**Kick-off: cordless tracked pool cleaner**

A consumer pool-care brand wants a battery-powered robot on tracks that cleans private pools by itself. We develop it and have it made under contract, at 20,000 a year. Its owners are tired of trailing cables and of heavy machines that must be turned over to be emptied.

**Cleaning**
- Floor, walls and waterline of pools up to 300 m² and 3 m deep.
- 3 hours on one charge.
- At least 15 m³/h drawn in from the surface being cleaned.
- Holds 3 litres of debris, down to grains of 0.2 mm. Emptied without tools.
- Passes over drain covers 200 mm across and 8 mm high.
- Senses a wall ahead before touching it. Shows its state by light and by voice.

**Handling**
- No more than 480 mm long, 460 mm wide and 300 mm high, so that it fits the brand's storage caddy.
- No more than 10 kg dry.
- One person lifts it out by hand, nose up and still full of water. Design for a pull of 230 N.
- The full debris container, dripping, weighs up to 50 N.
- An opened cover will be knocked. Allow for 20 N at its free edge.

**Power**
- The brand's range runs at 22.2 V nominal, and its charger gives 25.2 V and 2.5 A through a 5.5 x 2.5 mm barrel plug. We must accept both.
- No more than 120 W with everything running.

**Environment and safety**
- IP68 at 3 m, in chlorinated or salt water, with storage in the sun.
- With the machine closed, a 6 mm probe pushed in from outside must not reach a turning pump part.

Choice of materials, processes and suppliers is open. Please come back with a layout, the numbers behind it and an honest list of what still needs testing.

---

## What the pool asks for

- **Speed.** Two passes over 300 m² in 180 minutes, with about 0.2 m swept, need 600 / (0.2 x 180) = 17 m/min.
- **Pressure.** 3 m of water is 0.3 bar.
- **Lifting.** 230 N along the hull, toward the nose.
- **Side thrust.** Dragged sideways while full, each track end carries 230 / 4 = 58 N. With friction near one, a wheel feels 60 N.
- **Knocked lid.** 20 N at 200 mm from the hinge is 4 N m.

## Keep only the electrics dry

A dry hull encloses roughly 250 x 370 x 180 mm, or nearly 17 litres. It would float with anything under 16 kg aboard, and I am allowed 10. So the hull floods, and one sealed box holds the battery, the main and drive boards and four motors.

The box sits just behind the front axle, with the filter basket behind it. A filter emptied through the floor would mean turning the machine over, so the basket lifts out under a rear lid that opens 110°.

## Two pumps or one

One pump with the same outlet area needs a 99 mm bore. Its motor, on the centre line, would hang 50 mm into the box, through the main board and into the battery's pad. Two 42 mm motors fit beside the boards, 89 mm off centre.

Each impeller is pitched for 13.5 m³/h at 2,850 rpm in a 70 mm duct. Its jet gives 1,000 x 0.00375² / 0.00385 = 3.7 N, which presses the robot on the wall. Guards with gaps under 5.3 mm stand above and below each impeller.

## Driving wheel and brush from one ring

A motor on the wheel's axis is the obvious drive, but the front brush is there: its axis lies 42 mm away and its fins reach 47.5 mm. I put a 60-tooth ring gear behind the wheel's spokes instead. An 18-tooth pinion drives it from behind, and a second 18-tooth gear takes the brush's power from below. That saves two brush motors and their seals.

- Wheel: 140 rpm x 18/60 = 42 rpm. The track's pitch line is 448 mm a turn, so 18.8 m/min.
- Torque: 0.6 N m x 3.33 x 0.9 = 1.8 N m, or 25 N of pull a side.
- Teeth at the current limit: 1.1 N m / 18 mm = 61 N. Over 11.3 mm of face at module 2, that is 61 / (11.3 x 2 x 0.3) = 9 MPa, modest for acetal.

The rear brush sits on the smaller idler, 92 mm over its cleats, so it needs no gear. Its fins travel little faster than the floor passes, so it scrubs less than the front one.

A sliding idler could tension the track. I mould the track 0.8% short instead, which takes about 10 N to stretch on. A ring on each wheel runs between two rows of inner teeth and keeps it in line.

## Almost weightless, but not quite

The trim I aim for is 3 N under water, three quarters of it on the rear axle, so that the nose rises easily at a wall. Foam floats displace about 0.59 litres in the bow and 0.16 at the rear, 7.3 N together. Without them the weight would be about 11 N, against 7.3 N of jet thrust. With them it is about 3.6 N, two thirds of it on the rear axle, and climbing needs a friction of 3.6 / 7.3 = 0.49.

So the trim is missed by 0.6 N, which the 3.5 Ah cells and the ASA add. It takes another 0.06 litres of foam in the bow, and room for that must still be found between shell, sonar and brush hood. The model doesn't have it.

## Keeping water out of the box

At 3 m the water presses the cover down with 0.23 x 0.116 m x 30 kPa = 800 N, so ribs stiffen it. A 3 mm cord in a 2.2 mm groove is squeezed by 27% at the screws, and less between them. Each 8 mm shaft passes two lip seals. A spigot on the side frame centres the pinion's bush on the box's seal boss.

## What each family is made of

At 20,000 a year moulds suit nearly everything. Walls are mostly 2.5 to 3 mm, with draft.

| Pieces | Material | Process |
|---|---|---|
| Shell, ducts, lower guards, grilles, side covers' rims | ABS | injection moulded; visible blue pieces painted |
| Deck with handle, handle underside | PC-ABS | injection moulded, painted |
| Tub, side frames, side covers' plates, wheel discs, panel | ASA | injection moulded |
| Box and cover | PC-ABS V0 | injection moulded, gated clear of the seal face |
| Wheels, idlers, gears | acetal | injection moulded |
| Bushes | HDPE | injection moulded |
| Impellers, hinge bracket | PP-GF30 | injection moulded |
| Lid, latch, light lens | PC | injection moulded |
| Basket, its lid, sponge frame | PP | injection moulded, basket over polyester mesh |
| Tracks; brush skins | EPDM; silicone | compression moulded |
| Brush cores; axles | ABS tube; 316 bar | sawn |
| Sponges, foam seals, inlet and drain flaps | foam, EPDM, silicone | die-cut |
| Floats | closed-cell foam | beads fused in a mould |

Bought: motors, a 6S4P battery of 14 Ah, shaft seals, sonar, speaker exciter, relief valve, connectors and screws.

## Leads that let the body open

Keys, charging socket, light bar and sonar sit in the upper body. Each has a jacketed lead to its own M8 socket on the box's cover. Coding or pin count differs, so no plug fits another's socket. The slack lies in a 44 mm coil, tied to a post clear of impellers and basket.

Inside the box, the two drive boards' leads are alike. Exchanged links swap left and right, which a dry run shows.

## Building and emptying it

1. Fit the drain flap and inlet plate to the tub.
2. Fill and close the box, with pumps, lower guards and ducts on its cover, and leak-test it.
3. Place floats, inlet gasket and box. Screw on the side frames, which centre the box, then tighten its feet.
4. Add brushes, gears, wheels, tracks and side covers, then the basket.
5. Stand the upper body on its nose ahead of the tub, plug in four leads, and close it with six screws from below.
6. Through the lid, with the basket out, coil and tie the leads.

The owner presses the latch, raises the lid and lifts the basket. To open the body, service cuts the tie and fits a new one.

## Against the brief

| Target | Verdict |
|---|---|
| 480 x 460 x 300 mm | met: 427 x 410 x 265 |
| 10 kg dry | 8.5 kg estimated; to be weighed |
| 300 m² | to be tested: the brushes sweep 0.228 m x 18.8 x 180 = 770 m², but the suction slot is only 160 mm wide. A square pool's walls add 4 x 17.3 x 3 = 208 m², so two passes take 1,016 m²; a route with fewer must be worked out |
| 3 h | to be tested: with pumps at 80% speed and tracks at rated load it draws about 80 W, and the pumps take more on walls. Cells of 2.6 Ah would give 231 Wh, or 77 W for 3 h, too little even for the floor. Those of 3.5 Ah give 14 Ah x 22.2 V = 311 Wh, or 104 W, which leaves 24 W for the walls. They cost more, weigh about 50 g more in all and charge for at least 14 / 2.5 = 5.6 h instead of 4.2; with them the trim is missed, as told above |
| 15 m³/h | to be tested: 27 x 0.8 = 21.6, less about 15% through hull seams = 18, before the drag of the lower guards |
| 3 L, 0.2 mm, no tools | 3 L and no tools met: 3.5 L beside the inlet sleeve; latch, lid and basket work by hand. 0.2 mm to be tested: the mesh has 0.18 mm openings, but the basket's lid has no seal, and must get one if grains pass |
| Drain covers | to be tested: a centred cover passes, with 10 mm under the brush ends. More than about 20 mm off centre it meets a side frame, which is only 6 mm up and must slide over it; its round edge, of 70 mm radius, meets the cover at acos(68 / 70) = 14° |
| Walls and waterline | to be tested |
| 230 N lift | to be tested: 230 / 6 = 38 N a shell screw if shared evenly; the handle needs a pull test |
| 50 N basket | to be tested at the lid's snap tabs |
| 20 N on open lid | to be tested; about 210 N at the hinge pins |
| 22.2 V, charger | met: six cells in series give 6 x 3.7 = 22.2 V and charge to 6 x 4.2 = 25.2 V; the 5.5 x 2.5 mm socket is rated 30 V, 5 A |
| 120 W | to be tested: about 80 W at 80% pump speed, but at full speed the motors alone take 120 W, and their current limits allow 2 x (1.3 + 2.4) x 22.2 = 164 W, so firmware must cap the sum |
| IP68 at 3 m, salt, sun | to be tested; the tub and the side covers' black plates are unpainted, and bare ABS ages in the sun, so both are moulded in ASA, like the side frames, at a higher price. Chlorine attacks acetal and pits 304 steel: wheels and gears need ageing in pool water, the latch spring 316, and the bare PC lid, latch and light lens a UV-stabilised grade |
| 6 mm probe | met from outside: the guards' gaps are 6.4 - 1.2 = 5.2 mm |
| Wall sensing, light, voice | fitted; to be tested |

Weak spots that stay open:

- Grip on walls is thin. At 80% pump speed it needs a friction of 0.77, so the pumps speed up there. The missing bow foam would bring full speed to 3 / 7.3 = 0.41; the tracks' grip on wet tiles must be measured.
- Pump torque is 0.12 N m against a limit of 0.14, and seal drag comes out of that margin. The motor's rating is also 0.12, so steady full speed needs a stronger motor or flatter blades, sized to the measured drag.

One I have closed: an impeller within reach. With the basket out, a hand gets to the ducts' lower mouths. Firmware holds the pumps still when the water contacts are dry. Wet contacts would still let an impeller turn under a hand, so each lower mouth has a fixed guard as fine as the upper one. It goes over the shaft before the impeller, and the duct's screws clamp it. The flow test must include its drag.

design.py (build123d, millimetres) builds the pieces and their assembly, and ends with product, the parts list, where each made piece names the folder of its shop programs. Its other words: bodies: what moves as one, the first standing still; joins: how the copies of a body hold; joints: a tree, each at 0 in the pose drawn; after: joints that move first; holds_by: the pair that keeps a setting, or hand, or load; stops: copies that meet at the end of a range; couples: gears, screws, belts and cables; rolls: how it runs on the floor; springs: their two ends; cables: drawn only; order: each copy with the way it comes from, and how far; show: about six seconds of the product at work; comes_out: pulls right out; along: threaded on before the wire is fixed; limbs: a latch, tab or flap that bends as part of its piece; carries: the load of its use; yearly: how many are made in a year; spec: the ratings, loads, sizes and flows of such a product; drives: what moves each axis. Part 1 of 4:

FILE: design.py
"""Cordless tracked pool cleaner: two tracks, split front and rear brushes, two pumps and a filter basket."""

import functools
from math import acos, asin, atan2, cos, degrees, hypot, pi, radians, sin, sqrt, tan

from build123d import *


# Hull pieces share one origin, the middle of the front axle: x to the robot's left, y along the line of the two axles
# to the rear, z square to both. The front wheels are larger, so the hull stands nose up by PITCH.
WALL, DRAFT = 2.5, 1
PLAY = 0.3  # between mouldings that only lie side by side
GATE_FLAT = 0.2  # where a gate lies in such a gap, a flat leaves room for its vestige

# Thread-forming screws: diameter, length, pilot hole, clearance hole, boss
BIG, MID, SMALL = (4.2, 13, 3.4, 4.5, 9), (3.5, 13, 2.8, 3.8, 7.5), (2.9, 9.5, 2.3, 3.2, 6.5)
LONG = (BIG[0], 16, *BIG[2:])
M3_HOLE = 3.3

# Tracks
WHEELBASE, FRONT_R, REAR_R = 301, 76, 46  # radii over the cleats
PITCH, REAR_AT = degrees(asin((FRONT_R - REAR_R) / WHEELBASE)), (WHEELBASE, 0)
TRACK_W, CLEAT_H, CLEAT_W, BELT_T = 48, 3, 6, 3
CLEATS, BELT_MODULE, WHEEL_TEETH, IDLER_TEETH = 61, 2.5, 57, 33  # two inner teeth to a cleat
LUG_H, LUG_ROOT, LUG_TIP, LUG_PLAY = 4, 3.6, 2.2, 0.4
TRACK_STRETCH = 0.008  # the track (80 Shore A) is moulded so much short; stretched on with 10 N, it has the pitch of both wheels
GUIDE_W, GUIDE_PLAY = 3, 0.5  # a ring round each wheel runs between two rows of inner teeth and keeps the track on
WHEEL_R, IDLER_R = FRONT_R - CLEAT_H - BELT_T, REAR_R - CLEAT_H - BELT_T

# The side of the chassis, measured outward from the side frame's inner face
FRAME_X = 122
GEAR_U, GEAR_W, WEB_U, WEB_T, TRACK_U, RIM_END = 8, 12, 21, 3, 26, 72
GUIDE_U = TRACK_U + (TRACK_W - GUIDE_W) / 2
HUB_END, STUB_D, STUB_STEP, HUB_BORE, GUARD_FLOOR = 56, 24, 19, 29.6, 3.6
COVER_U, PLATE_U, COVER_TOP, COVER_BAND = 74.6, 78.5, 83, 26
PRY_SLOT = (41.5, 2, 38)  # in the side plate, round the front axle: radius, width, degrees
BRACKET_R, FRAME_LIP, CUP_U, REAR_BOSS_U, GUARD_SKIRT = 24, 6, 10, 21, (7, 120, 262)  # skirt: depth, from and to degrees
FRAME_SCREWS = [(5, 42), (36, -26), (125, 26), (125, -26), (192, 22), (192, -22)]
COVER_POSTS, POST_D = [(78, 38), (78, -38), (222, 22), (222, -22)], 12
COVER_HOOKS, HOOK_W, HOOK_T, HOOK_U, HOOK_FACE, BARB, HOOK_PLAY, HOOK_FLEX = [105, 178, 250], 9, 2, 12, 3, 0.8, 0.3, 20
JOURNAL_D, BUSH_D, BUSH_L, BUSH_FLANGE, HEX_AF, HEX_L = 18, 23, 6, 1.5, 14, 18
BUSH_KEY_W, BUSH_KEY_L, BUSH_KEY_H = 4, 1.7, 1.5
PEG_D, PEG_L, BUSH_PEG_R, DISC_PEG_R = 2.5, 2.5, 15, 7

# Final drive: pinion and brush gear run in a ring gear behind the wheel's spokes
MODULE, RING_TEETH, PINION_TEETH, BACKLASH, PRESSURE = 2, 60, 18, 0.3, 20
GEAR_RATIO = RING_TEETH / PINION_TEETH
GEAR_CENTRES = MODULE * (RING_TEETH - PINION_TEETH) / 2
PINION_ANGLE, BRUSH_ANGLE, PINION_U = 18, 231, GEAR_U + 0.7
SPIGOT_D, SPIGOT_U, SPIGOT_PLAY = 25, -26.5, 0.08  # a tube of the frame centres the motor box's seal boss on the pinion's bush
PINION_AT, BRUSH_AT = [(GEAR_CENTRES * cos(radians(a)), GEAR_CENTRES * sin(radians(a))) for a in (PINION_ANGLE, BRUSH_ANGLE)]

# Brush rollers
BRUSH_R, ROLLER_END_X, ROLLER_GAP, ROLLER_FLANGE_R = 47.5, 114, 1, 36  # stretched on their cores, the fins reach 2 mm past the tracks, and bend on the floor
CORE_D, CORE_WALL, SKIN_T, FINS, FIN_T, FIN_BLADES, SLIT_W, SLIT_H = 60, 2, 2, 14, 1.5, 5, 1.5, 11
ROLLER_L = ROLLER_END_X - ROLLER_GAP / 2 - 2 * WALL
AXLE_D, AXLE_L, FLOOD_D, FLOOD_R = 8, 192, 11, 19.7
HOOD_R = BRUSH_R + 2.5
HEX_U = ROLLER_END_X + 0.2 - FRAME_X  # shoulder of the hexagon plugs
FINE = 0.6  # draft of teeth, bores and plugs

# Outlines seen from above: half width front and rear, front, rear, corner radius front and rear, bow radius front and rear
DECK_Z, EDGE_Z, TOP_Z, RIM_Z = 143, 157, 188, 152
DECK_PLAN = (144, 144, -68, 328, 68, 75, 900, 450)
DOME = [(EDGE_Z, DECK_PLAN), (176, (91, 103, -36, 308, 52, 48, 600, 500)), (TOP_Z, (32, 66, 2, 272, 6, 6, 900, 900))]
DOME_WALL = 2.8
HANDLE_PLAN = (92, 72, -46, 0, 12, 22, 350, 2000)
SHELL = [(36, (146, 148, -73, 333, 68, 77, 900, 450)), (60, (145.5, 147.6, -60, 332.5, 69, 76.6, 900, 450)), (84, (145, 147.2, -46, 332, 70, 76.2, 900, 450)),
         (108, (144.5, 146.8, -33, 331.5, 71, 75.8, 900, 450)), (133, (144, 146.4, -25, 331, 72, 75.4, 900, 450))]
SHELL_TOP = (143.8, 143.8, -22, 328, 69, 75, 900, 450)  # the deck's skirt stands on it, which shuts the pumps' suction space
LEDGE_PLAY = 0.2  # likewise between tub and shell, and round the handle's underside
SHELL_MOUTH = (128, 128, 6, 313, 55, 56, 2000, 500)
SEAM = [(-90, 24), (-64, 46), (-34, 68), (0, 84), (45, 97), (100, 107), (175, 116), (250, 121), (350, 123)]  # lower edge of the shell: y, z
TUB_LOW, TUB_HIGH = (118.5, 118.5, -54, 314, 54, 38, 900, 900), (126.5, 128, -55, 318, 62, 54, 900, 700)
TUB_FLOOR, TUB_STEP, TUB_STEP_Y, FLARE_Z = -50, -38, (138, 152), (66, 104)
TUB_SCREWS, SEAT_T = [(135, 91), (136, 163), (137, 235)], 4.2  # a driver passes between the side covers' posts and hooks
DECK_SCREWS, DECK_FRONT_SCREW, DECK_REAR_SCREW = (134, 128), (121, 22), (70, 314)
HANDLE_SCREWS, HANDLE_SEAT, HANDLE_RIBS = [(30, -56), (106, -32)], DECK_Z + 3, (-84, -58, 0, 58, 84)

# Nose
SHELL_WALL, NOSE_WALL, BAND_DEPTH, BAND_RAMP, BAND_END_Y = 3, 4.8, (1.4, 2.8), (-12, 6.3), 8  # the band's floor and the ramps at its ends: set in at the side and at the front
BAND_LOW, BAND_HIGH = [(0, 50), (60, 53), (100, 63), (125, 77), (150, 99)], [(0, 103), (60, 103), (100, 106), (125, 112), (150, 122)]  # x, z
NOTCH_Y, NOTCH_Z, NOTCH_LOW_W, NOTCH_LEAN = -24, 64, 39, 32
SONAR_Z, SONAR_Y, SONAR_LEAN, SONAR_BOSS_R, BEZEL_D, BEZEL_T, SONAR_D, SONAR_THREAD, SONAR_L = 92, -34, 2, 22, 39, 3, 23, 18, 22

# Deck fittings
OUTLET_X, OUTLET_Y, GRILLE_R, GRILLE_H, SLATS, SLAT_PITCH, SLAT_T, SLAT_ANGLE = 89, 74, 37.5, 9, 5, 12, 1.6, -8
EARS, EAR_W = [(OUTLET_X - 44, 182), (OUTLET_X + 44, 158)], 7  # x, and z of the seat
COLLAR_Z = 150
PANEL_PLAN = (31, 39, 7, 89, 4, 4, 2000, 2000)
KEY_Y, KEY_D, KEY_RING_D, STUD_X, STUD_Y = 35, 18, 38, 22, 21
KEY_SCREW, KEY_FLANGE, KEY_SQUEEZE, SWITCH_H, KEY_GAP = (STUD_X, 2 * KEY_Y - STUD_Y), 2, 0.45, 5.1, 0.6
FLAP_Y, FLAP_W, FLAP_L, FLAP_T = 74, 29, 27, 3
WELL_D, WELL_Z, CUP_D, CUP_Z, TETHERS = 17, 183, 24, 162, [(11, 84.5)]  # under the flap
POT_W, POT_L, POT_Z, KEY_BOARD_Z, PANEL_SCREW, PANEL_BOSS_Z = 56, 46, 166, 175, (26, 72), 177.5
LENS_W, LENS_H, LENS_Y, LENS_L, LENS_WALL, LENS_SEAT = 120, 11, -7, 11, 1.5, 6
BOARD_T, STUD_L, WASHER_T, SOCKET_L = 1.6, 20, 0.8, 14
LEAD_D, KEY_LEAD, LIGHT_LEAD_X = 4, (-15, 49), 20

# Lid and latch
LID_SEAM, LID_GAP, LID_SIDE_GAP = [(54, 148.5), (150, 158)], 1, 0.25  # x, y
FINGER_LIP = (55, 326, 30, 16)  # x, y, width and length
HINGE_Y, HINGE_Z, HINGE_X, ARM_T, ARM_W, LID_OPENS, HINGE_PIN = 129, 181.5, 16, 26, 5, 110, (3, 32)
HINGE_SCREWS, BRACKET_Z, BRACKET_T, HINGE_SEAT_D = [(9, HINGE_Y), (49, HINGE_Y)], 175, 3.5, 3.1
HOLD_DOWN, HOLD_DOWN_D, HOLD_DOWN_PLAY = (85, 260), 14, 0.15  # two tubes under the lid keep the basket down behind its gasket
HOLD_RIB_Y, HOLD_RIB_T = 170, 1.3  # and a rib behind each swan neck does so ahead of it
LATCH_W, LATCH_Y, LATCH_Z, LATCH_PIN, LATCH_RIBS, TONGUE_W, LATCH_OPENS = 66, 329, 165, (2, 6), 5, 30, 4
LATCH_BACK, HOOK_DROP = [(315, 182), (320, 181), (336, 159), (336, 155)], 6.1  # y, z
LATCH_STOP_W, LATCH_HEEL = 34, 12.5  # width and lean
SPRING_Y, SPRING_Z, SPRING_D, SPRING_WIRE, SPRING_L, SPRING_FREE, SPRING_COILS = 316, 173, 6.5, 0.7, 5.5, 8.3, 3  # 10 N as fitted

# Sealed motor box
BOX_W, BOX_LOW_W, BOX_Y, BOX_L, BOX_R, BOX_WALL = 232, 182, 74, 116, 25, 3
BOX_FLOOR, BOX_SHOULDER, BOX_TOP, BOX_CHAMFER, FLANGE_W, FLANGE_T = -32, 36, 92, (24, 34), 6, 5
CORD_D, GROOVE_W, GROOVE_H, GROOVE_OUT = 3, 4, 2.2, 1.5
COVER_TOP_Z = BOX_TOP + BOX_WALL
BOX_SCREWS = [(115, 16.5), (40, 7), (40, 141), (115, 131.5)]
BOX_RIBS, BOX_RIB_PITCH, COVER_RIB_H, COVER_END_H, COVER_RIB_T, EAR_WEB = 8, 21, 14, 22, 1.9, (2.2, 24)  # against the seal's push and 3 m of water
BOX_FEET, FOOT_Z, FOOT_HOLE = [(70, 56), (70, 120)], -43, 5.4  # the holes let the box follow the frames' spigots
MOTOR_X, MOTOR_D, GEARBOX_L, MOTOR_L, DRIVE_SHAFT_L = 88, 36, 33, 39, 26
PUMP_D, PUMP_L, PUMP_SHAFT_L = 42, 50, 46
SHAFT_D, SHAFT_FLAT, FLAT_L, FLAT_RAMP, MOTOR_PCD, PILOT_D, PILOT_H, SEAL_D, SEAL_W = 8, 7, 13, 1.8, 28, 13, 2, 16, 5  # shaft seal 8 x 16 x 5
SEAL_BOSS_D = SEAL_D + 4.8
SEAL_BOSS, SHAFT_END_U = PILOT_H + 2 * SEAL_W + 0.5, MOTOR_X + DRIVE_SHAFT_L - FRAME_X
CELL_D, CELL_GRID, BATTERY_H, BATTERY_Y = 18.6, (8, 3), 70, 99  # 18650 cells, 6 in series by 4 in parallel
CARRIER_Z, CARRIER_SCREWS, BOARD_Z, PAD_SIZE, PAD_T = 47, [(100, 37), (100, 112)], 55, (104, 40), 8
MAIN_BOARD, MAIN_BOARD_Y, DRIVE_BOARD, DRIVE_BOARD_AT, BOARD_MARGIN = (124, 50), 101, (54, 52), (37, 48), 4
MAIN_PLUGS = dict(battery=(0, -19), left_link=(19, -20), right_link=(-19, -20), left_power=(44, -19), right_power=(-44, -19),
                  charge=(44, 19), light=(26, 20), sonar=(9, 20), keys=(-11, 20), speaker=(-28, 20))  # on the board, from its middle
DRIVE_PLUGS = dict(power=(9, 20), link=(-10, 21), track=(-11, -21), pump=(11, -21), halls=(-23, 3))
KEY_BOARD, LIGHT_BOARD, BOARD_R, KEY_BOARD_R, LIGHT_BOARD_R = (51.4, 40), (115, 7.4), 2, 3, 1
PORT_X, TOWER_D, TOWER_Z = 22, 24, COVER_TOP_Z + COVER_RIB_H  # the four sockets stand on towers, with their plugs' rings clear of the ribs
PORTS = dict(light=(PORT_X, 36), charge=(PORT_X, 92), keys=(-PORT_X, 112), sonar=(-PORT_X, 56))
PORT_CODES = dict(light=("A", 6), charge=("A", 3), keys=("A", 4), sonar=("B", 5))  # coding and pins: no plug fits another's socket
PORT_THREAD, PORT_FLAT, PORT_FACE, PORT_TAIL, PLUG_THREAD, PLUG_REACH, PLUG_BEND, PLUG_ARM, PLUG_D, RING_D, RING_H = 10, 4.6, 3, 12, 8, 6.5, 23, 24, 10, 12.5, 9  # M8 circular connector, IEC 61076-2-104
PLUG_Z = TOWER_Z + PORT_FACE - PLUG_REACH
SPEAKER_AT, SPEAKER_D, SPEAKER_H = (-PORT_X, 84), 25, 8
VALVE_AT, VALVE_THREAD, VALVE_L = (PORT_X, 64), 12, 8

# The leads' slack lies in a coil on the rear plugs, tied to a post of the cover, clear of impellers and basket
COIL_Y, COIL_Z, STRANDS, CABLE_TIE_BUNDLE = PORTS["charge"][1] + PLUG_ARM, 140.5, 8, 13.2
CABLE_TIE_W, CABLE_TIE_T, CABLE_TIE_HOLE, CABLE_TIE_EYE_T = 3.6, 1.2, 4.4, 1.8  # cable tie 3.6 x 150 with a screw eye
CABLE_TIE_HEAD_L, CABLE_TIE_HEAD_W, CABLE_TIE_HEAD_H = 6.4, 8.8, 4.6
TIE_Y, TIE_CORE_D = COIL_Y + PORT_X, 5.5
TIE_POST, TIE_POST_Z = (0, TIE_Y - CABLE_TIE_BUNDLE / 2 - CABLE_TIE_HEAD_H - CABLE_TIE_HOLE), COIL_Z - (CABLE_TIE_BUNDLE + CABLE_TIE_T + CABLE_TIE_HEAD_L) / 2

# Pumps
DUCT_Z, DUCT_BORE, DUCT_BELL, DUCT_POST_R, DUCT_POSTS, DUCT_CUT = 118, 70, 7, 45, (72, 180, 288), (166, 16.5)  # cut: height and degrees
GUARD_Z, GUARD_H, GUARD_T, GUARD_PITCH, GUARD_RINGS, GUARD_VANES = 27, 4, 1.2, 6.4, 3, 6  # over the bell mouth; its 5.2 mm gaps stop a child's finger
LOWER_GUARD_Z, LOWER_GUARD_H, LOWER_GUARD_ARM, LOWER_GUARD_BORE, LOWER_GUARD_VANES = -0.4, 2.8, 2, 12, (0, 72, 126, 180, 234, 288)  # in the bell mouth, between the cover's rim and the impeller's hub
DUCT_SEAL_D, DUCT_SEAL_T, DUCT_SEAL_Z, DUCT_RIBS = (74.8, 81), 4, COLLAR_Z - 3, 10
IMPELLER_D, IMPELLER_HUB, HUB_H, BLADES, BLADE_H, BLADE_T = 68.4, 24, 16, 4, 9, 2  # pitched for 13.5 m3/h each at 2850 rpm and 0.12 N m

# Filter basket and inlet
BASKET_LOW, BASKET_HIGH, BASKET_R, BASKET_WALL = (-33, 105, 163, 227), (152, 115, 161.5, 290.5), 12, 2  # z, half width, front, rear
MESH_T, MESH_SPAN, SPONGE_T, SPONGE_SPAN = 0.3, (0.14, 0.86), 5, (0.09, 0.865)  # span: share of the wall's height
CAGE_GAP, CAGE_WALL, CAGE_Z, CAGE_EARS, CAGE_EAR_W, CAGE_CATCH_Z = 4.5, 1.6, (-18, 129), (190, 258), 20, 139  # the sponges' frame
INLET_Y, INLET_W, INLET_L, CHIMNEY_Z, SLEEVE_Z, SLEEVE_FLARE = 194, 160, 25, -20, -8, (4, 9)  # flare: width and height
GASKET, GASKET_R, GASKET_W, GASKET_T, GASKET_Z = (184, 49), 14, 4, 3, BASKET_LOW[0] - 2
GUIDE_RIB_T, GUIDE_RIB_X, GUIDE_RIB_PLAY, SKIRT_H = 1.5, 80, 0.8, 2
FLAP_SHEET, SHEET_R, CLAMP_Y, CLAMP_SCREWS, SPACER_HOLE = 1.5, 4, 171, (-70, 0, 70), 5.6
INLET_FLAP, INLET_FLAP_Y, DRAIN_FLAP, DRAIN_FLAP_Y = (174, 48), 189, (164, 32), 230
INLET_SCREWS, DRAIN_Y, DRAIN_PEGS, DRAIN_PEG_Y = [(109, 174), (109, 218)], 236, (-66, -22, 22, 66), 219
BASKET_CATCH, BASKET_BARB = ((BASKET_HIGH[2] + BASKET_HIGH[3]) / 2, 136, 24), 1.7  # y, z and width; how far the barbs stand out past the rim
LID_FIELD, LID_RIB_H, GRIP = (140, 64, 4), 16, (85, 21, 20, 3.5)  # the basket lid's raised field; the grip's opening, its width and its wall
# The floats trim the weight under water, with flooded rollers, to about 3.6 N, two thirds of it on the rear axle, so that the nose rises at a wall
FLOAT_X, FLOAT_L, FLOAT_BASE_H, FLOAT_BACK = 16, 76, 22, 12
FLOAT_Z = BRUSH_AT[1] + HOOD_R + WALL  # the front one stands on the front brush's hood
FLOAT_H = DECK_Z - SHELL_WALL - FLOAT_Z - 0.1  # and is trapped under the shell
FLOAT = [(-18.5, 10), (FLOAT_BACK - 0.5, 10), (FLOAT_BACK - 1.5, 58), (1.5, 59), (0.5, FLOAT_H), (-10, FLOAT_H), (-17, 85)]  # y, height of its two towers
REAR_FLOAT, REAR_FLOAT_L = [(276, 0), (309, 0), (308.2, 44), (290, 44)], 140

SIDES = (1, -1)
SLOPE = tan(radians(DRAFT))


def both(points):
    """Each point on the left and on the right."""
    return [(s * x, *rest) for x, *rest in points for s in SIDES]


def rod(x, y, z0, z1, d):
    """A plain cylinder along z."""
    return Solid.make_cylinder(d / 2, abs(z1 - z0), Plane((x, y, min(z0, z1))))


def post(x, y, root, tip, d, draft=DRAFT):
    """A round boss, or the pin that forms a hole: d across at its tip, wider at its root."""
    h = abs(tip - root)
    return Solid.make_cone(d / 2 + h * tan(radians(draft)), d / 2, h, Plane((x, y, root), x_dir=(1, 0, 0), z_dir=(0, 0, tip - root)))


def pad(x, y, root, tip, w, l, r=0, draft=DRAFT, turn=0):
    """A rib, block or pocket: w by l with corners r at its tip, wider at its root."""
    grow = abs(tip - root) * tan(radians(draft))
    with BuildPart() as block:
        with BuildSketch(Plane((x, y, root), x_dir=(cos(radians(turn)), sin(radians(turn)), 0), z_dir=(0, 0, tip - root))):
            RectangleRounded(w + 2 * grow, l + 2 * grow, r + grow) if r else Rectangle(w + 2 * grow, l + 2 * grow)
        extrude(amount=abs(tip - root), taper=draft)
    return block.part.solid()


def brick(x0, x1, y0, y1, z0, z1):
    return Solid.make_box(abs(x1 - x0), abs(y1 - y0), abs(z1 - z0), Plane((min(x0, x1), min(y0, y1), min(z0, z1))))


def across(outline, x0=-200, x1=200):
    """A side view (a wire in y and z, or its corners) drawn out along x."""
    wire = outline if isinstance(outline, Wire) else Wire.make_polygon([(0, y, z) for y, z in outline])
    return Solid.extrude(Face(wire.translate((x0, 0, 0))), (x1 - x0, 0, 0))


def sideways(solid, side=1):
    """Something drawn along z over y and z of the hull, turned so that it points along x."""
    placed = Plane.YZ * solid
    return placed if side > 0 else placed.mirror(Plane.YZ)


def plan(z, outline, inset=0, nose=None):
    """An outline of arcs and two straight sides at height z, set in by inset, or by nose at the front."""
    w0, w1, y0, y1, r0, r1, bow0, bow1 = outline
    r0, r1, bow0, bow1, y0, y1 = r0 - inset, r1 - inset, bow0 - inset, bow1 - inset, y0 + (inset if nose is None else nose), y1 - inset
    x0, x1 = w0 - inset - r0, w1 - inset - r1
    a0, a1 = asin(x0 / (bow0 - r0)), asin(x1 / (bow1 - r1))
    c0, c1 = Vector(x0, y0 + bow0 - (bow0 - r0) * cos(a0), z), Vector(x1, y1 - bow1 + (bow1 - r1) * cos(a1), z)
    side = atan2((c1 - c0).Y, (c1 - c0).X) - acos((r0 - r1) / (c1 - c0).length)
    front = [c0 + Vector(cos(a), sin(a)) * r0 for a in (a0 - pi / 2, (a0 - pi / 2 + side) / 2, side)]
    rear = [c1 + Vector(cos(a), sin(a)) * r1 for a in (side, (side + pi / 2 - a1) / 2, pi / 2 - a1)]
    far_front, far_rear = [[Vector(-p.X, p.Y, z) for p in corner[::-1]] for corner in (front, rear)]
    arc = Edge.make_three_point_arc
    return Wire([arc(far_front[2], (0, y0, z), front[0]), arc(*front), Edge.make_line(front[2], rear[0]), arc(*rear),
                 arc(rear[2], (0, y1, z), far_rear[0]), arc(*far_rear), Edge.make_line(far_rear[2], far_front[0]), arc(*far_front)])


def walled(outline, root, tip, inset=0, draft=DRAFT):
    """An outline drawn out from root, where it is set in by inset, and narrowing toward tip."""
    return Solid.make_loft([plan(root, outline, inset), plan(tip, outline, inset + abs(tip - root) * tan(radians(draft)))], ruled=True)


def sheet(outline, z0, z1, inset=0):
    """An outline drawn out without draft."""
    return Solid.extrude(Face(plan(z0, outline, inset)), (0, 0, z1 - z0))


def bore(x, y, mouth, end, d):
    """A cored hole, d across at its mouth and narrowing to its end."""
    return post(x, y, mouth, end, d - 2 * abs(end - mouth) * tan(radians(FINE)), FINE)


def pilot(x, y, mouth, end, screw):
    """The hole in which a screw forms its thread."""
    return bore(x, y, mouth, end, screw[2] + 0.08)


def pilots(points, mouth, way, screw, through=WALL):
    """Blind pilot holes for screws that first pass through a wall."""
    return [pilot(x, y, mouth, mouth + way * (screw[1] - through + 1), screw) for x, y in points]


def holes(points, z0, z1, screw):
    return [rod(x, y, z0, z1, screw[3]) for x, y in points]


def on_circle(r, angles, centre=(0, 0)):
    return [(centre[0] + r * cos(radians(a)), centre[1] + r * sin(radians(a))) for a in angles]


def motor_holes(centre=(0, 0)):
    return on_circle(MOTOR_PCD / 2, range(45, 360, 90), centre)


def corners(size, centre=(0, 0)):
    """The four mounting holes of a board."""
    return [(centre[0] + i * (size[0] / 2 - BOARD_MARGIN), centre[1] + k * (size[1] / 2 - BOARD_MARGIN)) for i in SIDES for k in SIDES]


# ---------------------------------------------------------------- hull


@functools.cache
def dome(drop=0.0, foot=DECK_Z):
    """Deck and lid as one body: a skirt, then facets that rise to the flat middle band. With drop, the room that far under the skin."""
    inset = max(drop, 0) * WALL / DOME_WALL
    rows = [plan(z - drop * (0.7 if k == 0 else 1), outline, inset * (k == 0)) for k, (z, outline) in enumerate(DOME)]
    skirt = [plan(foot - bool(drop), DECK_PLAN, inset - 1.5), plan(EDGE_Z - 3 - drop * 0.7, DECK_PLAN, inset - 1.2), rows[0]]
    return Solid.make_loft(rows).fuse(Solid.make_loft(skirt, ruled=True)).solid()


@functools.cache
def crown(drop):
    """The facets alone, lowered by drop."""
    return Solid.make_loft([plan(z - drop, outline) for z, outline in DOME])


@functools.cache
def shell_body(inset=0.0, nose=None):
    """The blue band round the hull, with its sloping nose and the chamfer under the deck."""
    rows = [plan(z - (k == 0) * bool(inset), outline, inset, nose) for k, (z, outline) in enumerate(SHELL)]
    return Solid.make_loft(rows).fuse(Solid.make_loft([rows[-1], plan(DECK_Z - inset, SHELL_TOP, inset, nose)], ruled=True)).solid()


def seam_edge(lift=0):
    return Edge.make_spline([(0, y, z + lift) for y, z in SEAM])


def seam_z(y):
    """Height of the shell's lower edge."""
    return seam_edge().intersect(Plane.XZ.offset(-y)).vertices()[0].Z


def under_seam(lift=0):
    """All that lies below the shell's lower edge."""
    edge = seam_edge(lift)
    a, b = edge @ 0, edge @ 1
    return across(Wire([edge, *Wire.make_polygon([b, (0, b.Y + 90, b.Z), (0, b.Y + 90, -150), (0, a.Y - 90, -150), (0, a.Y - 90, a.Z), a], close=False).edges()]), -250, 250)


@functools.cache
def tub_body(inset=0.0):
    """The black hull: straight between the tracks, flared above them, with a hood over each brush."""
    rows = []
    for z in range(TUB_FLOOR - 4, DECK_Z, 13):
        t = min(max((z - FLARE_Z[0]) / (FLARE_Z[1] - FLARE_Z[0]), 0), 1)
        flare = t * t * (3 - 2 * t)
        rows.append(plan(z, [a + (b - a) * flare for a, b in zip(TUB_LOW, TUB_HIGH)], inset - (z - TUB_FLOOR) * SLOPE))
    (y, z), r = BRUSH_AT, HOOD_R + inset
    low, step, lean = TUB_FLOOR + inset, TUB_STEP + inset, radians(4)
    with BuildPart() as body:
        with BuildSketch(Plane.YZ):
            with BuildLine():
                front = ThreePointArc((y, z + r), (y + r * cos(pi / 4), z + r * sin(pi / 4)), (y + r * cos(lean), z + r * sin(lean)))
                rear = ThreePointArc((WHEELBASE - r * cos(lean), r * sin(lean)), (WHEELBASE - r * cos(pi / 4), r * sin(pi / 4)), (WHEELBASE, r))
                Polyline(front @ 1, ((front @ 1).X + ((front @ 1).Y - low) * tan(lean), low), (TUB_STEP_Y[0] - inset / 2, low), (TUB_STEP_Y[1] - inset / 2, step),
                         ((rear @ 0).X - ((rear @ 0).Y - step) * tan(lean), step), rear @ 0)
                Polyline(rear @ 1, (400, r), (400, 200), (-100, 200), (-100, z + r), front @ 0)
            make_face()
        extrude(amount=200, both=True)
        add(Solid.make_loft(rows), mode=Mode.INTERSECT)
    return body.part.solid()


def notch(grow=0.0):
    """The V-shaped hollow in the nose; grown, it takes in the wall behind it."""
    def front_view(y, z0):
        z0, z1 = z0 - grow, DECK_Z + 10
        low, top = [NOTCH_LOW_W + grow * 1.2 + (z - NOTCH_Z) * tan(radians(NOTCH_LEAN)) + (NOTCH_Y - y) * 0.14 for z in (z0, z1)]
        wire = Wire.make_polygon([(-low, y, z0), (low, y, z0), (top, y, z1), (-top, y, z1)])
        return wire.fillet_2d(8 + grow, wire.vertices().sort_by(Axis.Z)[:2])

    hollow = Solid.make_loft([front_view(NOTCH_Y + 6, NOTCH_Z + 1), front_view(NOTCH_Y - 54, NOTCH_Z - 6)], ruled=True)
    return hollow.cut(across([(NOTCH_Y + grow + 2, DECK_Z + 20), (NOTCH_Y + grow - 1, 30), (0, 30), (0, DECK_Z + 20)])).solid()


SONAR = Location((0, SONAR_Y, SONAR_Z), (90 - SONAR_LEAN, 0, 0))  # on the boss's face, with z looking ahead


def sonar_boss(inset=0.0):
    """It stands in the notch, round above; its foot runs forward as a ramp."""
    def face_view(z, r):
        return Wire([Edge.make_three_point_arc((r, 0, z), (0, r, z), (-r, 0, z)), *Wire.make_polygon([(-r, 0, z), (-r - 1.5, -42, z), (r + 1.5, -42, z), (r, 0, z)], close=False).edges()])

    boss = Solid.make_loft([face_view(-18, SONAR_BOSS_R + 2 - inset), face_view(17, SONAR_BOSS_R - 2.5 - inset)], ruled=True)
    knee = -BEZEL_D / 2 - 2 + inset * 0.4
    return SONAR * boss.cut(across([(40, -inset), (knee, -inset), (knee - 15 - inset, 18), (40, 18)])).solid()


def notch_foot():
    """Here the notch's walls reach lower than the shell's edge."""
    return brick(-56, 56, -52, NOTCH_Y + 10, 40, DECK_Z)


def sonar_bore():
    return Solid.make_cylinder(SONAR_THREAD / 2 + 0.3, 9, Plane((0, SONAR_Y - 4, SONAR_Z), z_dir=(0, 1, 0)))


def tub_seats():
    """Where the shell's bosses stand on the tub's ledge: x, y, and z under the screw's head."""
    return both([(x, y, round(seam_z(y) - 0.8, 1)) for x, y in TUB_SCREWS])


def make_shell():
    with BuildPart() as shell:
        add(shell_body())
        with BuildPart(mode=Mode.SUBTRACT):  # the sunk band that wraps both front corners
            with BuildSketch(Plane.XZ.offset(-BAND_END_Y)):
                with BuildLine():
                    low, high = [Spline([(-x, z) for x, z in half[:0:-1]] + half) for half in (BAND_LOW, BAND_HIGH)]
                    Line(low @ 0, high @ 0)
                    Line(low @ 1, high @ 1)
                make_face()
            extrude(amount=100)
            add(shell_body(*BAND_RAMP), mode=Mode.SUBTRACT)
            add(shell_body(*BAND_DEPTH), mode=Mode.SUBTRACT)
        add(notch(), mode=Mode.SUBTRACT)
        add(sonar_boss() & notch(1))
        with BuildPart(mode=Mode.SUBTRACT):  # the room inside, less the bosses
            add(shell_body(SHELL_WALL, NOSE_WALL))
            add(notch(WALL), mode=Mode.SUBTRACT)
            add([post(x, y, DECK_Z, z + SEAT_T, BIG[4] - 1) for x, y, z in tub_seats()], mode=Mode.SUBTRACT)
            add([post(x, y, DECK_Z, DECK_Z - 12, MID[4]) for x, y in both([DECK_REAR_SCREW])], mode=Mode.SUBTRACT)
        add([under_seam().cut(notch_foot()), sheet(SHELL_MOUTH, DECK_Z - 5, DECK_Z + 1), sonar_boss(WALL), sonar_bore()], mode=Mode.SUBTRACT)
        add([pilot(x, y, z + SEAT_T, DECK_Z - SHELL_WALL, BIG) for x, y, z in tub_seats()], mode=Mode.SUBTRACT)
        add([pilot(x, y, DECK_Z, DECK_Z - 13, MID) for x, y in both([DECK_REAR_SCREW])], mode=Mode.SUBTRACT)
        add(holes(both([DECK_SCREWS, DECK_FRONT_SCREW]), DECK_Z - 4, DECK_Z + 1, BIG), mode=Mode.SUBTRACT)
    return shell.part


def tub_wells():
    """What is hollowed from below: the wells of the motor box's screws, and the suction inlet."""
    return [*[post(x, y, TUB_FLOOR - 1, FOOT_Z - WALL, 9.5) for x, y in both(BOX_FEET)], pad(0, INLET_Y, TUB_STEP - 1, CHIMNEY_Z + 1, INLET_W, INLET_L, 3)]


def float_ribs():
    """A low fence behind the front float."""
    return [pad(x, FLOAT_BACK + 0.8, FLOAT_Z - 20, FLOAT_Z + 8, 24, 1.4, draft=FINE) for x, in both([(FLOAT_X + FLOAT_L / 2,)])]


def basket_guides():
    """Ramped ribs ahead of, beside and behind the basket, which lead its mouth onto the chimney"""
    low, (foot, _), out = TUB_FLOOR - 1, CAGE_Z, CAGE_GAP + CAGE_WALL + GUIDE_RIB_PLAY
    front = basket_size(foot)[1] - out - 0.3
    ahead = across([(front + 0.4, low), (front - 0.5, 5), (front - 11, 35), (front - 13, 35), (front - 14.5, low)])
    behind = across([(basket_size(low)[2] + GUIDE_RIB_PLAY, low), (basket_size(foot - 1)[2] + GUIDE_RIB_PLAY, foot - 1), (WHEELBASE - HOOD_R, foot - 1), (WHEELBASE - HOOD_R, low)])
    ribs = [profile & pad(s * GUIDE_RIB_X, INLET_Y, low, top, GUIDE_RIB_T - 0.3, 200, draft=FINE) for profile, top in ((ahead, 36), (behind, foot)) for s in SIDES]
    with BuildPart() as beside:
        with BuildSketch(Plane.XZ):
            Polygon((basket_size(low)[0] + out, low), (basket_size(15)[0] + out, 15), (FRAME_X, 45), (FRAME_X, low), align=None)
            mirror(about=Plane.YZ)
        extrude(amount=-WHEELBASE)
        add(pad(0, INLET_Y, low, 46, 300, GUIDE_RIB_T - 0.3, draft=FINE), mode=Mode.INTERSECT)
    return [*ribs, *beside.part.solids()]


def make_tub():
    floor = TUB_STEP + WALL
    with BuildPart() as tub:
        add(tub_body())
        with BuildPart():  # the ledge that closes the hull against the shell
            add(shell_body(SHELL_WALL + LEDGE_PLAY, NOSE_WALL + LEDGE_PLAY))
            add(under_seam(), mode=Mode.SUBTRACT)
        add(under_seam(WALL), mode=Mode.INTERSECT)
        add([sideways(post(y, z, FRAME_X - 6, FRAME_X + CUP_U, BIG[4]), s) for y, z in FRAME_SCREWS for s in SIDES])
        add([post(x, y, z, z + SEAT_T, BIG[4]) for x, y, z in tub_seats()])
        with BuildPart(mode=Mode.SUBTRACT):  # the room inside, less what stands on the floor
            add(tub_body(WALL))
            add([post(x, y, TUB_FLOOR, FOOT_Z, 14) for x, y in both(BOX_FEET)], mode=Mode.SUBTRACT)
            add(pad(0, INLET_Y, TUB_STEP, CHIMNEY_Z, INLET_W + 4, INLET_L + 4, 5), mode=Mode.SUBTRACT)
            add([post(x, y, TUB_STEP, floor + 8, SMALL[4]) for x, y in both(INLET_SCREWS)], mode=Mode.SUBTRACT)
            add(pad(0, INLET_Y, TUB_STEP, GASKET_Z, GASKET[0] + 1, GASKET[1] + 1, GASKET_R), mode=Mode.SUBTRACT)  # land of the inlet gasket
            add([pad(s * 96, INLET_Y, TUB_STEP, BASKET_LOW[0], 1.5, 50) for s in SIDES], mode=Mode.SUBTRACT)  # the basket stands on these
            add([*float_ribs(), *basket_guides()], mode=Mode.SUBTRACT)
        add(tub_wells(), mode=Mode.SUBTRACT)
        add([rod(x, y, TUB_FLOOR, FOOT_Z + 1, FOOT_HOLE) for x, y in both(BOX_FEET)], mode=Mode.SUBTRACT)
        add([rod(x, y, z - 1, z + SEAT_T + 1, BIG[3]) for x, y, z in tub_seats()], mode=Mode.SUBTRACT)
        add([pilot(x, y, TUB_STEP, floor + 9, SMALL) for x, y in both(INLET_SCREWS)], mode=Mode.SUBTRACT)
        add([sideways(hole, s) for hole in [*pilots(FRAME_SCREWS, FRAME_X + CUP_U, -1, BIG), pinion_window()] for s in SIDES], mode=Mode.SUBTRACT)
        with BuildSketch(Plane.XY.offset(TUB_STEP - 1)):  # drain slots
            with Locations((0, DRAIN_Y)), GridLocations(31, 0, 5, 1):
                RectangleRounded(27, 11, 2)
        extrude(amount=WALL + 2, mode=Mode.SUBTRACT)
    return tub.part


def pinion_window():
    return rod(*PINION_AT, FRAME_X - 8, FRAME_X + 1, SPIGOT_D + 1.5)


def lid_room(gap=0.0, floor=RIM_Z, side_gap=None):
    """All that lies behind the seam between deck and lid, and above the deck's rear rim."""
    half = [(x, y + g, floor) for (x, y), g in zip(LID_SEAM, (gap, side_gap or gap))]
    seam = [*[(-x, y, z) for x, y, z in half[::-1]], *half]
    return Solid.extrude(Face(Wire.make_polygon([*seam, (seam[-1][0], 400, floor), (seam[0][0], 400, floor)])), (0, 0, 60))


def handle_opening(grow=0.0, foot=DECK_Z - 1):
    return walled(HANDLE_PLAN, TOP_Z + 1, foot, -grow, 2.5)


def lens_notch():
    return pad(0, LENS_Y + 5, DECK_Z - 1, DECK_Z + LENS_H + 0.1, LENS_W + 0.4, 14)


def ear_pockets(grow, depth, sides=SIDES):
    """Round each of the grilles' ears, from the skin down to depth under its seat."""
    return [pad(s * (x + (OUTLET_X - x) * 0.06), OUTLET_Y, TOP_Z + 1, z - depth, EAR_W + 5.3 + 2 * grow, EAR_W + 2 * grow, EAR_W / 2 + grow - 0.1, FINE) for x, z in EARS for s in sides]


def deck_bosses():
    """x, y, lower end and screw of each boss under the deck."""
    return both([(*DECK_SCREWS, DECK_Z, BIG), (*DECK_FRONT_SCREW, DECK_Z + WALL, BIG), *[(x, y, BRACKET_Z, SMALL) for x, y in HINGE_SCREWS],
                 *[(x, y, HANDLE_SEAT + WALL, SMALL) for x, y in HANDLE_SCREWS]])


def deck_wells():
    """Round hollows that open upward: for the panel's bosses and for the rear screws."""
    return [*[post(x, y, TOP_Z + 1, PANEL_BOSS_Z, SMALL[4] + 0.6) for x, y in both([PANEL_SCREW])], *[post(x, y, RIM_Z + 1, DECK_Z + WALL, 7.4) for x, y in both([DECK_REAR_SCREW])]]


def outlet_bores():
    return [post(x, y, COLLAR_Z - 1, TOP_Z + 1, 2 * (GRILLE_R + PLAY), FINE) for x, y in both([(OUTLET_X, OUTLET_Y)])]


def make_deck():
    seat, outlets = TOP_Z - WALL, both([(OUTLET_X, OUTLET_Y)])
    with BuildPart() as deck:
        add(dome())
        with BuildPart(mode=Mode.SUBTRACT):  # the room under the skin, less all that hangs into it
            add(dome(DOME_WALL))
            add([handle_opening(WALL, DECK_Z), *[post(x, y, TOP_Z, COLLAR_Z, 2 * GRILLE_R + 5.6) for x, y in outlets]], mode=Mode.SUBTRACT)
            add([*ear_pockets(2.2, WALL), walled(PANEL_PLAN, TOP_Z, seat - WALL, -3)], mode=Mode.SUBTRACT)
            add([post(x, OUTLET_Y, z, z - 9, SMALL[4]) for x, z in both(EARS)], mode=Mode.SUBTRACT)
            add([pad(s * (OUTLET_X + GRILLE_R + 3.5), OUTLET_Y, EARS[1][1], COLLAR_Z + 0.3, 4, 4.6) for s in SIDES], mode=Mode.SUBTRACT)  # webs from the outer bosses to the collars
            add([post(x, y, TOP_Z, z, screw[4]).cut(pilot(x, y, z - 0.5, TOP_Z, screw)) for x, y, z, screw in deck_bosses()], mode=Mode.SUBTRACT)
            add([pad(x, y + 10.5, TOP_Z, BRACKET_Z + 2, 1.5, 16) for x, y in both(HINGE_SCREWS)], mode=Mode.SUBTRACT)  # ribs to the edge that stops the open lid
            add([post(x, y, TOP_Z, PANEL_BOSS_Z - WALL, 11) for x, y in both([PANEL_SCREW])], mode=Mode.SUBTRACT)
            add([pad(s * 46, LENS_Y + LENS_L + 4.3, TOP_Z, DECK_Z + 3, 1.4, 8, draft=FINE) for s in SIDES], mode=Mode.SUBTRACT)  # stops behind the light bar
            add([pad(x, HANDLE_PLAN[2] - 6, TOP_Z, DECK_Z + WALL, 1.2, 40, draft=FINE) for x in HANDLE_RIBS], mode=Mode.SUBTRACT)  # the handle's underside bears on these
            add(lid_room(2, RIM_Z - WALL).cut(sheet(SHELL_MOUTH, DECK_Z, TOP_Z + 40)), mode=Mode.SUBTRACT)  # the ledge on which the lid lies
            add([post(x, y, RIM_Z, DECK_Z, 10.8) for x, y in both([DECK_REAR_SCREW])], mode=Mode.SUBTRACT)
        add([lid_room(), handle_opening(), *outlet_bores()], mode=Mode.SUBTRACT)
        add([*ear_pockets(PLAY, 0), sheet(PANEL_PLAN, seat, TOP_Z + 1, -PLAY), lens_notch()], mode=Mode.SUBTRACT)
        add([*deck_wells(), pad(0, KEY_Y, seat + 1, seat - 4, POT_W + 1.2, POT_L + 1.2, 4.6), rod(0, FLAP_Y, seat - 4, TOP_Z, CUP_D + 1.4)], mode=Mode.SUBTRACT)
        add([rod(x, y, seat - 4, seat + 1, 7) for x, y in both(TETHERS)], mode=Mode.SUBTRACT)
        add([pilot(x, OUTLET_Y, z, z - 10, SMALL) for x, z in both(EARS)], mode=Mode.SUBTRACT)
        add([*holes(both([PANEL_SCREW]), PANEL_BOSS_Z - 4, seat, SMALL), *holes(both([DECK_REAR_SCREW]), DECK_Z - 1, RIM_Z, MID)], mode=Mode.SUBTRACT)
    return deck.part


def handle_wells():
    return [post(x, y, DECK_Z - 1, HANDLE_SEAT, 6.4) for x, y in both(HANDLE_SCREWS)]


def make_handle_underside():
    with BuildPart() as plate:
        add(sheet(DECK_PLAN, DECK_Z, DECK_Z + WALL, 1.05 + LEDGE_PLAY))
        split(bisect_by=Plane.XZ.offset(-46), keep=Keep.TOP)
        add([sheet(HANDLE_PLAN, DECK_Z - 1, RIM_Z, -0.6 - LEDGE_PLAY), sheet(SHELL_MOUTH, DECK_Z - 1, RIM_Z), brick(-70, 70, -20, 50, DECK_Z - 1, RIM_Z)], mode=Mode.SUBTRACT)
        add([post(x, y, DECK_Z + 1, HANDLE_SEAT + WALL, 11) for x, y in both(HANDLE_SCREWS)])
        add([*handle_wells(), *holes(both([DECK_FRONT_SCREW]), DECK_Z - 1, RIM_Z, BIG)], mode=Mode.SUBTRACT)
        add(holes(both(HANDLE_SCREWS), DECK_Z, RIM_Z, SMALL), mode=Mode.SUBTRACT)
    return plate.part


@functools.cache
def make_grille_left():
    with BuildPart() as grille:
        add(post(OUTLET_X, OUTLET_Y, COLLAR_Z, TOP_Z + 1, 2 * GRILLE_R - 0.3))
        with BuildPart(mode=Mode.SUBTRACT):  # the openings between the slats
            add(post(OUTLET_X, OUTLET_Y, TOP_Z + 2, COLLAR_Z - 1, 2 * GRILLE_R - 4.8))
            add([pad(OUTLET_X, OUTLET_Y + (k - SLATS // 2) * SLAT_PITCH, COLLAR_Z, TOP_Z + 1, 90, SLAT_T - 0.4, draft=FINE, turn=SLAT_ANGLE) for k in range(SLATS)], mode=Mode.SUBTRACT)
        add(crown(-0.3), mode=Mode.INTERSECT)
        add(crown(GRILLE_H), mode=Mode.SUBTRACT)
        for x, z in EARS:
            with BuildSketch(Plane.XY.offset(z)):
                with Locations((x, OUTLET_Y)):
                    Circle(EAR_W / 2)
                    Rectangle(abs(x - OUTLET_X) - GRILLE_R + 1.4, EAR_W, align=(Align.MIN if x < OUTLET_X else Align.MAX, Align.CENTER))
                    Circle(SMALL[3] / 2, mode=Mode.SUBTRACT)
            extrude(amount=WALL)
        split(bisect_by=Plane.YZ.offset(EARS[1][0] + EAR_W / 2 - GATE_FLAT), keep=Keep.BOTTOM)
    return grille.part


def make_grille_right():
    with BuildPart() as grille:
        add(make_grille_left())
        mirror(about=Plane.YZ, mode=Mode.REPLACE)
    return grille.part


def hinge_pin_holes(d):
    return [sideways(rod(HINGE_Y, HINGE_Z, HINGE_X - 5, HINGE_X + ARM_T + 5, d), s) for s in SIDES]


def hinge_arm_room():
    """The left swan neck lies between these drafted sides."""
    return pad(HINGE_X + ARM_T / 2, HINGE_Y + 10, TOP_Z, COLLAR_Z, ARM_T - 2.4, 60)


def latch_pin_holes(d):
    return [sideways(rod(LATCH_Y, LATCH_Z, LATCH_W / 2 - 3.2, LATCH_W / 2 + 6, d), s) for s in SIDES]

def make_lid():
    reach, rise = LID_SEAM[0][1] - HINGE_Y, TOP_Z - DOME_WALL - HINGE_Z
    inner = reach + LID_GAP
    lean = degrees(atan2(rise, reach) - asin(ARM_W / 2 / hypot(reach, rise))) - LID_OPENS  # open, the arm meets the deck's edge
    with BuildPart() as lid:
        add(dome())
        add(lid_room(LID_GAP, side_gap=LID_SIDE_GAP), mode=Mode.INTERSECT)
        add([pad(s * FINGER_LIP[0], FINGER_LIP[1], RIM_Z, RIM_Z + WALL, *FINGER_LIP[2:], 4, turn=-s * 7) for s in SIDES])  # a finger lifts here while the thumb presses the latch
        add(pad(0, LATCH_Y - 0.5, RIM_Z, EDGE_Z, LATCH_STOP_W, 4, draft=LATCH_HEEL))  # the spring holds the heels of the latch's ribs against this
        with BuildPart():  # lugs for the latch's pins
            add([pad(s * (LATCH_W / 2 + 2), LATCH_Y - 4, RIM_Z, LATCH_Z + 4, 2.6, 15, draft=FINE) for s in SIDES])
            add(across([(300, RIM_Z), (LATCH_Y + 5, RIM_Z), (LATCH_Y + 5, LATCH_Z), (LATCH_Y + 1, LATCH_Z + 3.5), (300, LATCH_Z + 3.5)]), mode=Mode.INTERSECT)
        add([post(0, SPRING_Y, EDGE_Z, SPRING_Z, SPRING_D + 1), post(0, SPRING_Y, SPRING_Z, SPRING_Z + 3.5, SPRING_D - 2 * SPRING_WIRE - 0.4)])
        with BuildPart(mode=Mode.SUBTRACT):
            add([dome(DOME_WALL), post(0, SPRING_Y, EDGE_Z, SPRING_Z - WALL, 3)])
            foot = BASKET_HIGH[0] + BASKET_WALL + HOLD_DOWN_PLAY
            add([post(x, y, TOP_Z, foot, HOLD_DOWN_D, FINE).cut(post(x, y, foot - 1, TOP_Z, HOLD_DOWN_D - 3.4, FINE)) for x, y in both([HOLD_DOWN])], mode=Mode.SUBTRACT)
            add([pad(s * (HINGE_X + ARM_T / 2), HOLD_RIB_Y, TOP_Z, foot, ARM_T, HOLD_RIB_T, draft=FINE) for s in SIDES], mode=Mode.SUBTRACT)
        with BuildPart() as arm:  # a swan neck, which reaches under the deck's edge
            with BuildSketch(Plane.YZ.offset(HINGE_X)):
                with BuildLine():
                    arcs = [CenterArc((HINGE_Y, HINGE_Z), r, lean, -lean) for r in (inner, inner + ARM_W)]
                    Line(arcs[0] @ 0, arcs[1] @ 0)
                    Polyline(arcs[0] @ 1, (HINGE_Y + inner, TOP_Z - 1), (HINGE_Y + inner + ARM_W + 0.1, TOP_Z - 1), arcs[1] @ 1)
                make_face()
                with Locations((HINGE_Y, HINGE_Z)):
                    Rectangle(inner + ARM_W - 0.3, ARM_W, rotation=lean, align=(Align.MIN, Align.CENTER))
                    Circle(3.4)
            extrude(amount=ARM_T)
            add(hinge_arm_room(), mode=Mode.INTERSECT)
            mirror(about=Plane.YZ)
        with BuildPart():  # gussets, which lead the necks' moment into the lid
            start = HINGE_Y + inner + 1.5
            add([pad(x, start + 30, TOP_Z, 170, 1.4, 70) for x, in both([(HINGE_X + 4,), (HINGE_X + ARM_T - 4,)])])
            add(across([(start, TOP_Z - 1.5), (start, 172), (start + 3, 172), (start + 63, TOP_Z - 1.5)]), mode=Mode.INTERSECT)
        add([*hinge_pin_holes(HINGE_PIN[0] + 0.25), *latch_pin_holes(LATCH_PIN[0] + 0.05)], mode=Mode.SUBTRACT)
    return lid.part


def make_hinge_bracket():
    """A comb with a pair of ears round each swan neck. The deck's boss beside each ear takes a screw and keeps the pin in"""
    foot, middle = BRACKET_Z - BRACKET_T, HINGE_X + ARM_T / 2
    with BuildPart() as bracket:
        with BuildSketch(Plane.XY.offset(foot)):
            with Locations((0, HINGE_Y - 7)):
                RectangleRounded(2 * HINGE_SCREWS[-1][0] + 11, 24, 2)
            with Locations(both([(middle, HINGE_Y)])):
                Rectangle(ARM_T, 20, mode=Mode.SUBTRACT)
            with Locations(both(HINGE_SCREWS)):
                Circle(SMALL[3] / 2, mode=Mode.SUBTRACT)
        extrude(amount=BRACKET_T)
        add([pad(s * (middle + u * (ARM_T / 2 + 1.7)), HINGE_Y - 5, BRACKET_Z, HINGE_Z + 3.4, 3, 19, 1) for s in SIDES for u in SIDES])
        add(hinge_pin_holes(HINGE_SEAT_D), mode=Mode.SUBTRACT)
    return bracket.part


def latch_catch():
    return seam_z(LATCH_Y + 2) - 0.5


def make_latch():
    """A rocker: a press on its ridge swings the hook out from under the shell's edge."""
    catch, shelf, back = latch_catch(), SPRING_Z + SPRING_L, LATCH_BACK
    rib_pitch = (LATCH_W - 2.8) / (LATCH_RIBS - 1)
    forward = Plane.XZ.offset(-LATCH_Y - 7)  # the mould opens along y
    with BuildPart() as latch:
        add(across([(312, 181.2), *back, (333.5, 155), (333.5, 158.5), (319, shelf - 0.05), (312, shelf + 0.05)]))
        add(forward * pad(0, LATCH_Z, 0, 40, LATCH_W - 0.9, 60, draft=FINE), mode=Mode.INTERSECT)
        with BuildPart():  # cheeks and ribs
            add([forward * pad((k - LATCH_RIBS // 2) * rib_pitch, LATCH_Z, 0, 40, 1.9 if k in (0, LATCH_RIBS - 1) else 1, 60, draft=FINE) for k in range(LATCH_RIBS)])
            add(across([(307, 179.8), *back, (331, 155), (330, 159.5), (324, 166), (314, 175), (307, 179)]), mode=Mode.INTERSECT)
            add(brick(-5, 5, 290, SPRING_Y + 6, 150, 190), mode=Mode.SUBTRACT)  # room for the spring
        with BuildPart():  # tongue and hook
            add(across([(336, 156), (336, catch - HOOK_DROP), (333.5, catch - HOOK_DROP + 0.1), (329.2, catch - 1), (329.2, catch), (333.5, catch + 0.05), (333.5, 156)]))
            add(forward * pad(0, 140, 0, 10, TONGUE_W, 60), mode=Mode.INTERSECT)
        add(latch_pin_holes(LATCH_PIN[0] + 0.25), mode=Mode.SUBTRACT)
    return latch.part


def make_latch_spring():
    with BuildPart() as spring:
        with BuildSketch():
            Circle(SPRING_D / 2)
            Circle(SPRING_D / 2 - SPRING_WIRE, mode=Mode.SUBTRACT)
        extrude(amount=SPRING_L)
    return spring.part


def panel_well():
    return post(0, FLAP_Y, TOP_Z + 1, WELL_Z, WELL_D)


def button_bore():
    return post(0, KEY_Y, KEY_BOARD_Z, TOP_Z + 1, KEY_D + 0.4, FINE)


def make_panel():
    under, board = TOP_Z - WALL, KEY_BOARD_Z + BOARD_T
    with BuildPart() as panel:
        add(sheet(PANEL_PLAN, under, TOP_Z))
        split(bisect_by=Plane.XZ.offset(GATE_FLAT - PANEL_PLAN[3]), keep=Keep.TOP)
        with BuildSketch(Plane.XZ.offset(-KEY_Y)):  # two rings round the button
            r = KEY_RING_D / 2
            Polygon((KEY_D / 2 + 3, TOP_Z), (r - 3.5, TOP_Z), (r - 4, TOP_Z + 1.6), (r - 5.5, TOP_Z + 1.6), align=None)
            Polygon((r - 0.6, TOP_Z), (r + 1.2, TOP_Z), (r + 0.9, TOP_Z + 1.1), (r - 0.3, TOP_Z + 1.1), align=None)
        revolve(axis=Axis((0, KEY_Y, 0), (0, 0, 1)))
        add([pad(0, KEY_Y, under, POT_Z, POT_W, POT_L, 4, FINE), post(0, FLAP_Y, under, CUP_Z, CUP_D, FINE)])  # potting cups
        with BuildPart(mode=Mode.SUBTRACT):
            add(pot_room(under))
            add([post(x, y, TOP_Z, board, 8.6) for x, y in both([(STUD_X, STUD_Y), KEY_SCREW])], mode=Mode.SUBTRACT)
            add(post(0, KEY_Y, TOP_Z, board + KEY_FLANGE - KEY_SQUEEZE, KEY_D + 3.4), mode=Mode.SUBTRACT)  # the collar that squeezes the button's flange
        add(pilots(both([KEY_SCREW]), board, 1, SMALL, BOARD_T + 0.3), mode=Mode.SUBTRACT)
        add([cup_room(), panel_well()], mode=Mode.SUBTRACT)
        add([post(x, y, under, PANEL_BOSS_Z, SMALL[4]) for x, y in both([PANEL_SCREW])])
        add(pilots(both([PANEL_SCREW]), PANEL_BOSS_Z, 1, SMALL), mode=Mode.SUBTRACT)
        add([post(x, y, board - 1, TOP_Z + 1, M3_HOLE - 0.2, FINE) for x, y in both([(STUD_X, STUD_Y)])], mode=Mode.SUBTRACT)
        add([rod(x, y, under - 1, TOP_Z + 1, 2.5) for x, y in both(TETHERS)], mode=Mode.SUBTRACT)
        add([button_bore(), rod(0, FLAP_Y, WELL_Z - 4, TOP_Z, 12.2)], mode=Mode.SUBTRACT)
    return panel.part


def pot_room(top):
    return pad(0, KEY_Y, POT_Z, top, POT_W - 4 + 2 * (TOP_Z - WALL - top) * tan(radians(FINE)), POT_L - 4 + 2 * (TOP_Z - WALL - top) * tan(radians(FINE)), 2.2, FINE)


def cup_room():
    return post(0, FLAP_Y, CUP_Z, WELL_Z - WALL, CUP_D - 4, FINE)


def make_button():
    """A silicone dome. Its flange seals between the panel's collar and the board. Its stem stands so far over the switch that 3 m of water doesn't press it."""
    r, low = KEY_D / 2, KEY_BOARD_Z + BOARD_T - TOP_Z
    flange, stem = low + KEY_FLANGE, low + SWITCH_H + KEY_GAP
    with BuildPart() as button:
        with BuildSketch(Plane.XZ):
            with BuildLine():
                dome_top = ThreePointArc((0, 1.6), (r / 2, 1.3), (r, 0.2))
                Polyline(dome_top @ 1, (r, flange), (r + 3, flange), (r + 3, low), (r - 1.8, low), (r - 2, -1), (2, -0.4), (1.8, stem), (0, stem), dome_top @ 0)
            make_face()
        revolve(axis=Axis.Z)
    return button.part


def nail_nick():
    return brick(-6, 6, -FLAP_L / 2 - 1, -FLAP_L / 2 + 3, 0, 1.4)


def make_socket_flap():
    with BuildPart() as flap:
        with BuildSketch():
            RectangleRounded(FLAP_W, FLAP_L, 3)
        extrude(amount=FLAP_T)
        fillet(flap.edges().group_by(Axis.Z)[-1], 1)
        add(nail_nick(), mode=Mode.SUBTRACT)
        with BuildSketch():  # sealing plug
            Circle(WELL_D / 2 + 0.35)
            Circle(WELL_D / 2 - 1.5, mode=Mode.SUBTRACT)
        extrude(amount=-2.4)
        peg = turned((0, 0), (1.35, 0), (1.35, -WALL), (1.8, -WALL), (1.8, -WALL - 0.6), (0.9, -2 * WALL), (0, -2 * WALL))
        add([Pos(x, y - FLAP_Y) * peg for x, y in both(TETHERS)])  # barbed tether pegs
    return flap.part


def lens_room(depth):
    return pad(0, 0, 0, depth, LENS_W - 2 * LENS_WALL - 0.2, LENS_H - 2 * LENS_WALL - 0.2, 0.2)


def make_light_lens():
    """Open at z = 0, where it faces the rear."""
    with BuildPart() as lens:
        add(pad(0, 0, 0, LENS_L, LENS_W - 0.4, LENS_H - 0.42, 1.6))
        fillet(lens.edges().group_by(Axis.Z)[-1], 1.5)
        add(brick(-50, 50, 0, LENS_H / 2 + WALL, 0, 2.8))  # flange behind the deck's wall
        add([lens_room(LENS_SEAT), pad(0, 0, 0, LENS_L - LENS_WALL, LENS_W - 8, LENS_H - 2 * LENS_WALL - 1, 0.5)], mode=Mode.SUBTRACT)
    return lens.part


def make_sonar_bezel():
    with BuildPart() as bezel:
        with BuildSketch(Plane.XZ):
            Polygon((SONAR_THREAD / 2 + 0.2, 0), (BEZEL_D / 2, 0), (BEZEL_D / 2 - 0.1, BEZEL_T - 1), (BEZEL_D / 2 - 1.2, BEZEL_T), (SONAR_D / 2 + 0.3, BEZEL_T),
                    (SONAR_D / 2 + 0.2, BEZEL_T / 2), (SONAR_THREAD / 2 + 0.2, BEZEL_T / 2), align=None)
        revolve(axis=Axis.Z)
    return bezel.part


# ---------------------------------------------------------------- running gear
# These pieces lie along z, which points outward from the side frame's inner face; x runs to the rear axle.


def teardrop(u, inset=0.0, front=WHEEL_R, rear=IDLER_R):
    """The outline round both axles, at u along them."""
    a, r0, r1 = acos((front - rear) / WHEELBASE), front - inset, rear - inset
    p, q = [[(x + r * cos(a), s * r * sin(a), u) for s in SIDES] for x, r in ((0, r0), (WHEELBASE, r1))]
    arc = Edge.make_three_point_arc
    return Wire([arc(p[0], (-r0, 0, u), p[1]), Edge.make_line(p[1], q[1]), arc(q[1], (WHEELBASE + r1, 0, u), q[0]), Edge.make_line(q[0], p[0])])


def closed(runs):
    """A wire from runs of two points (a line) or three (an arc)."""
    return Wire([Edge.make_line(*run) if len(run) == 2 else Edge.make_three_point_arc(*run) for run in runs])


def polar(r, a, z):
    return (r * cos(a), r * sin(a), z)
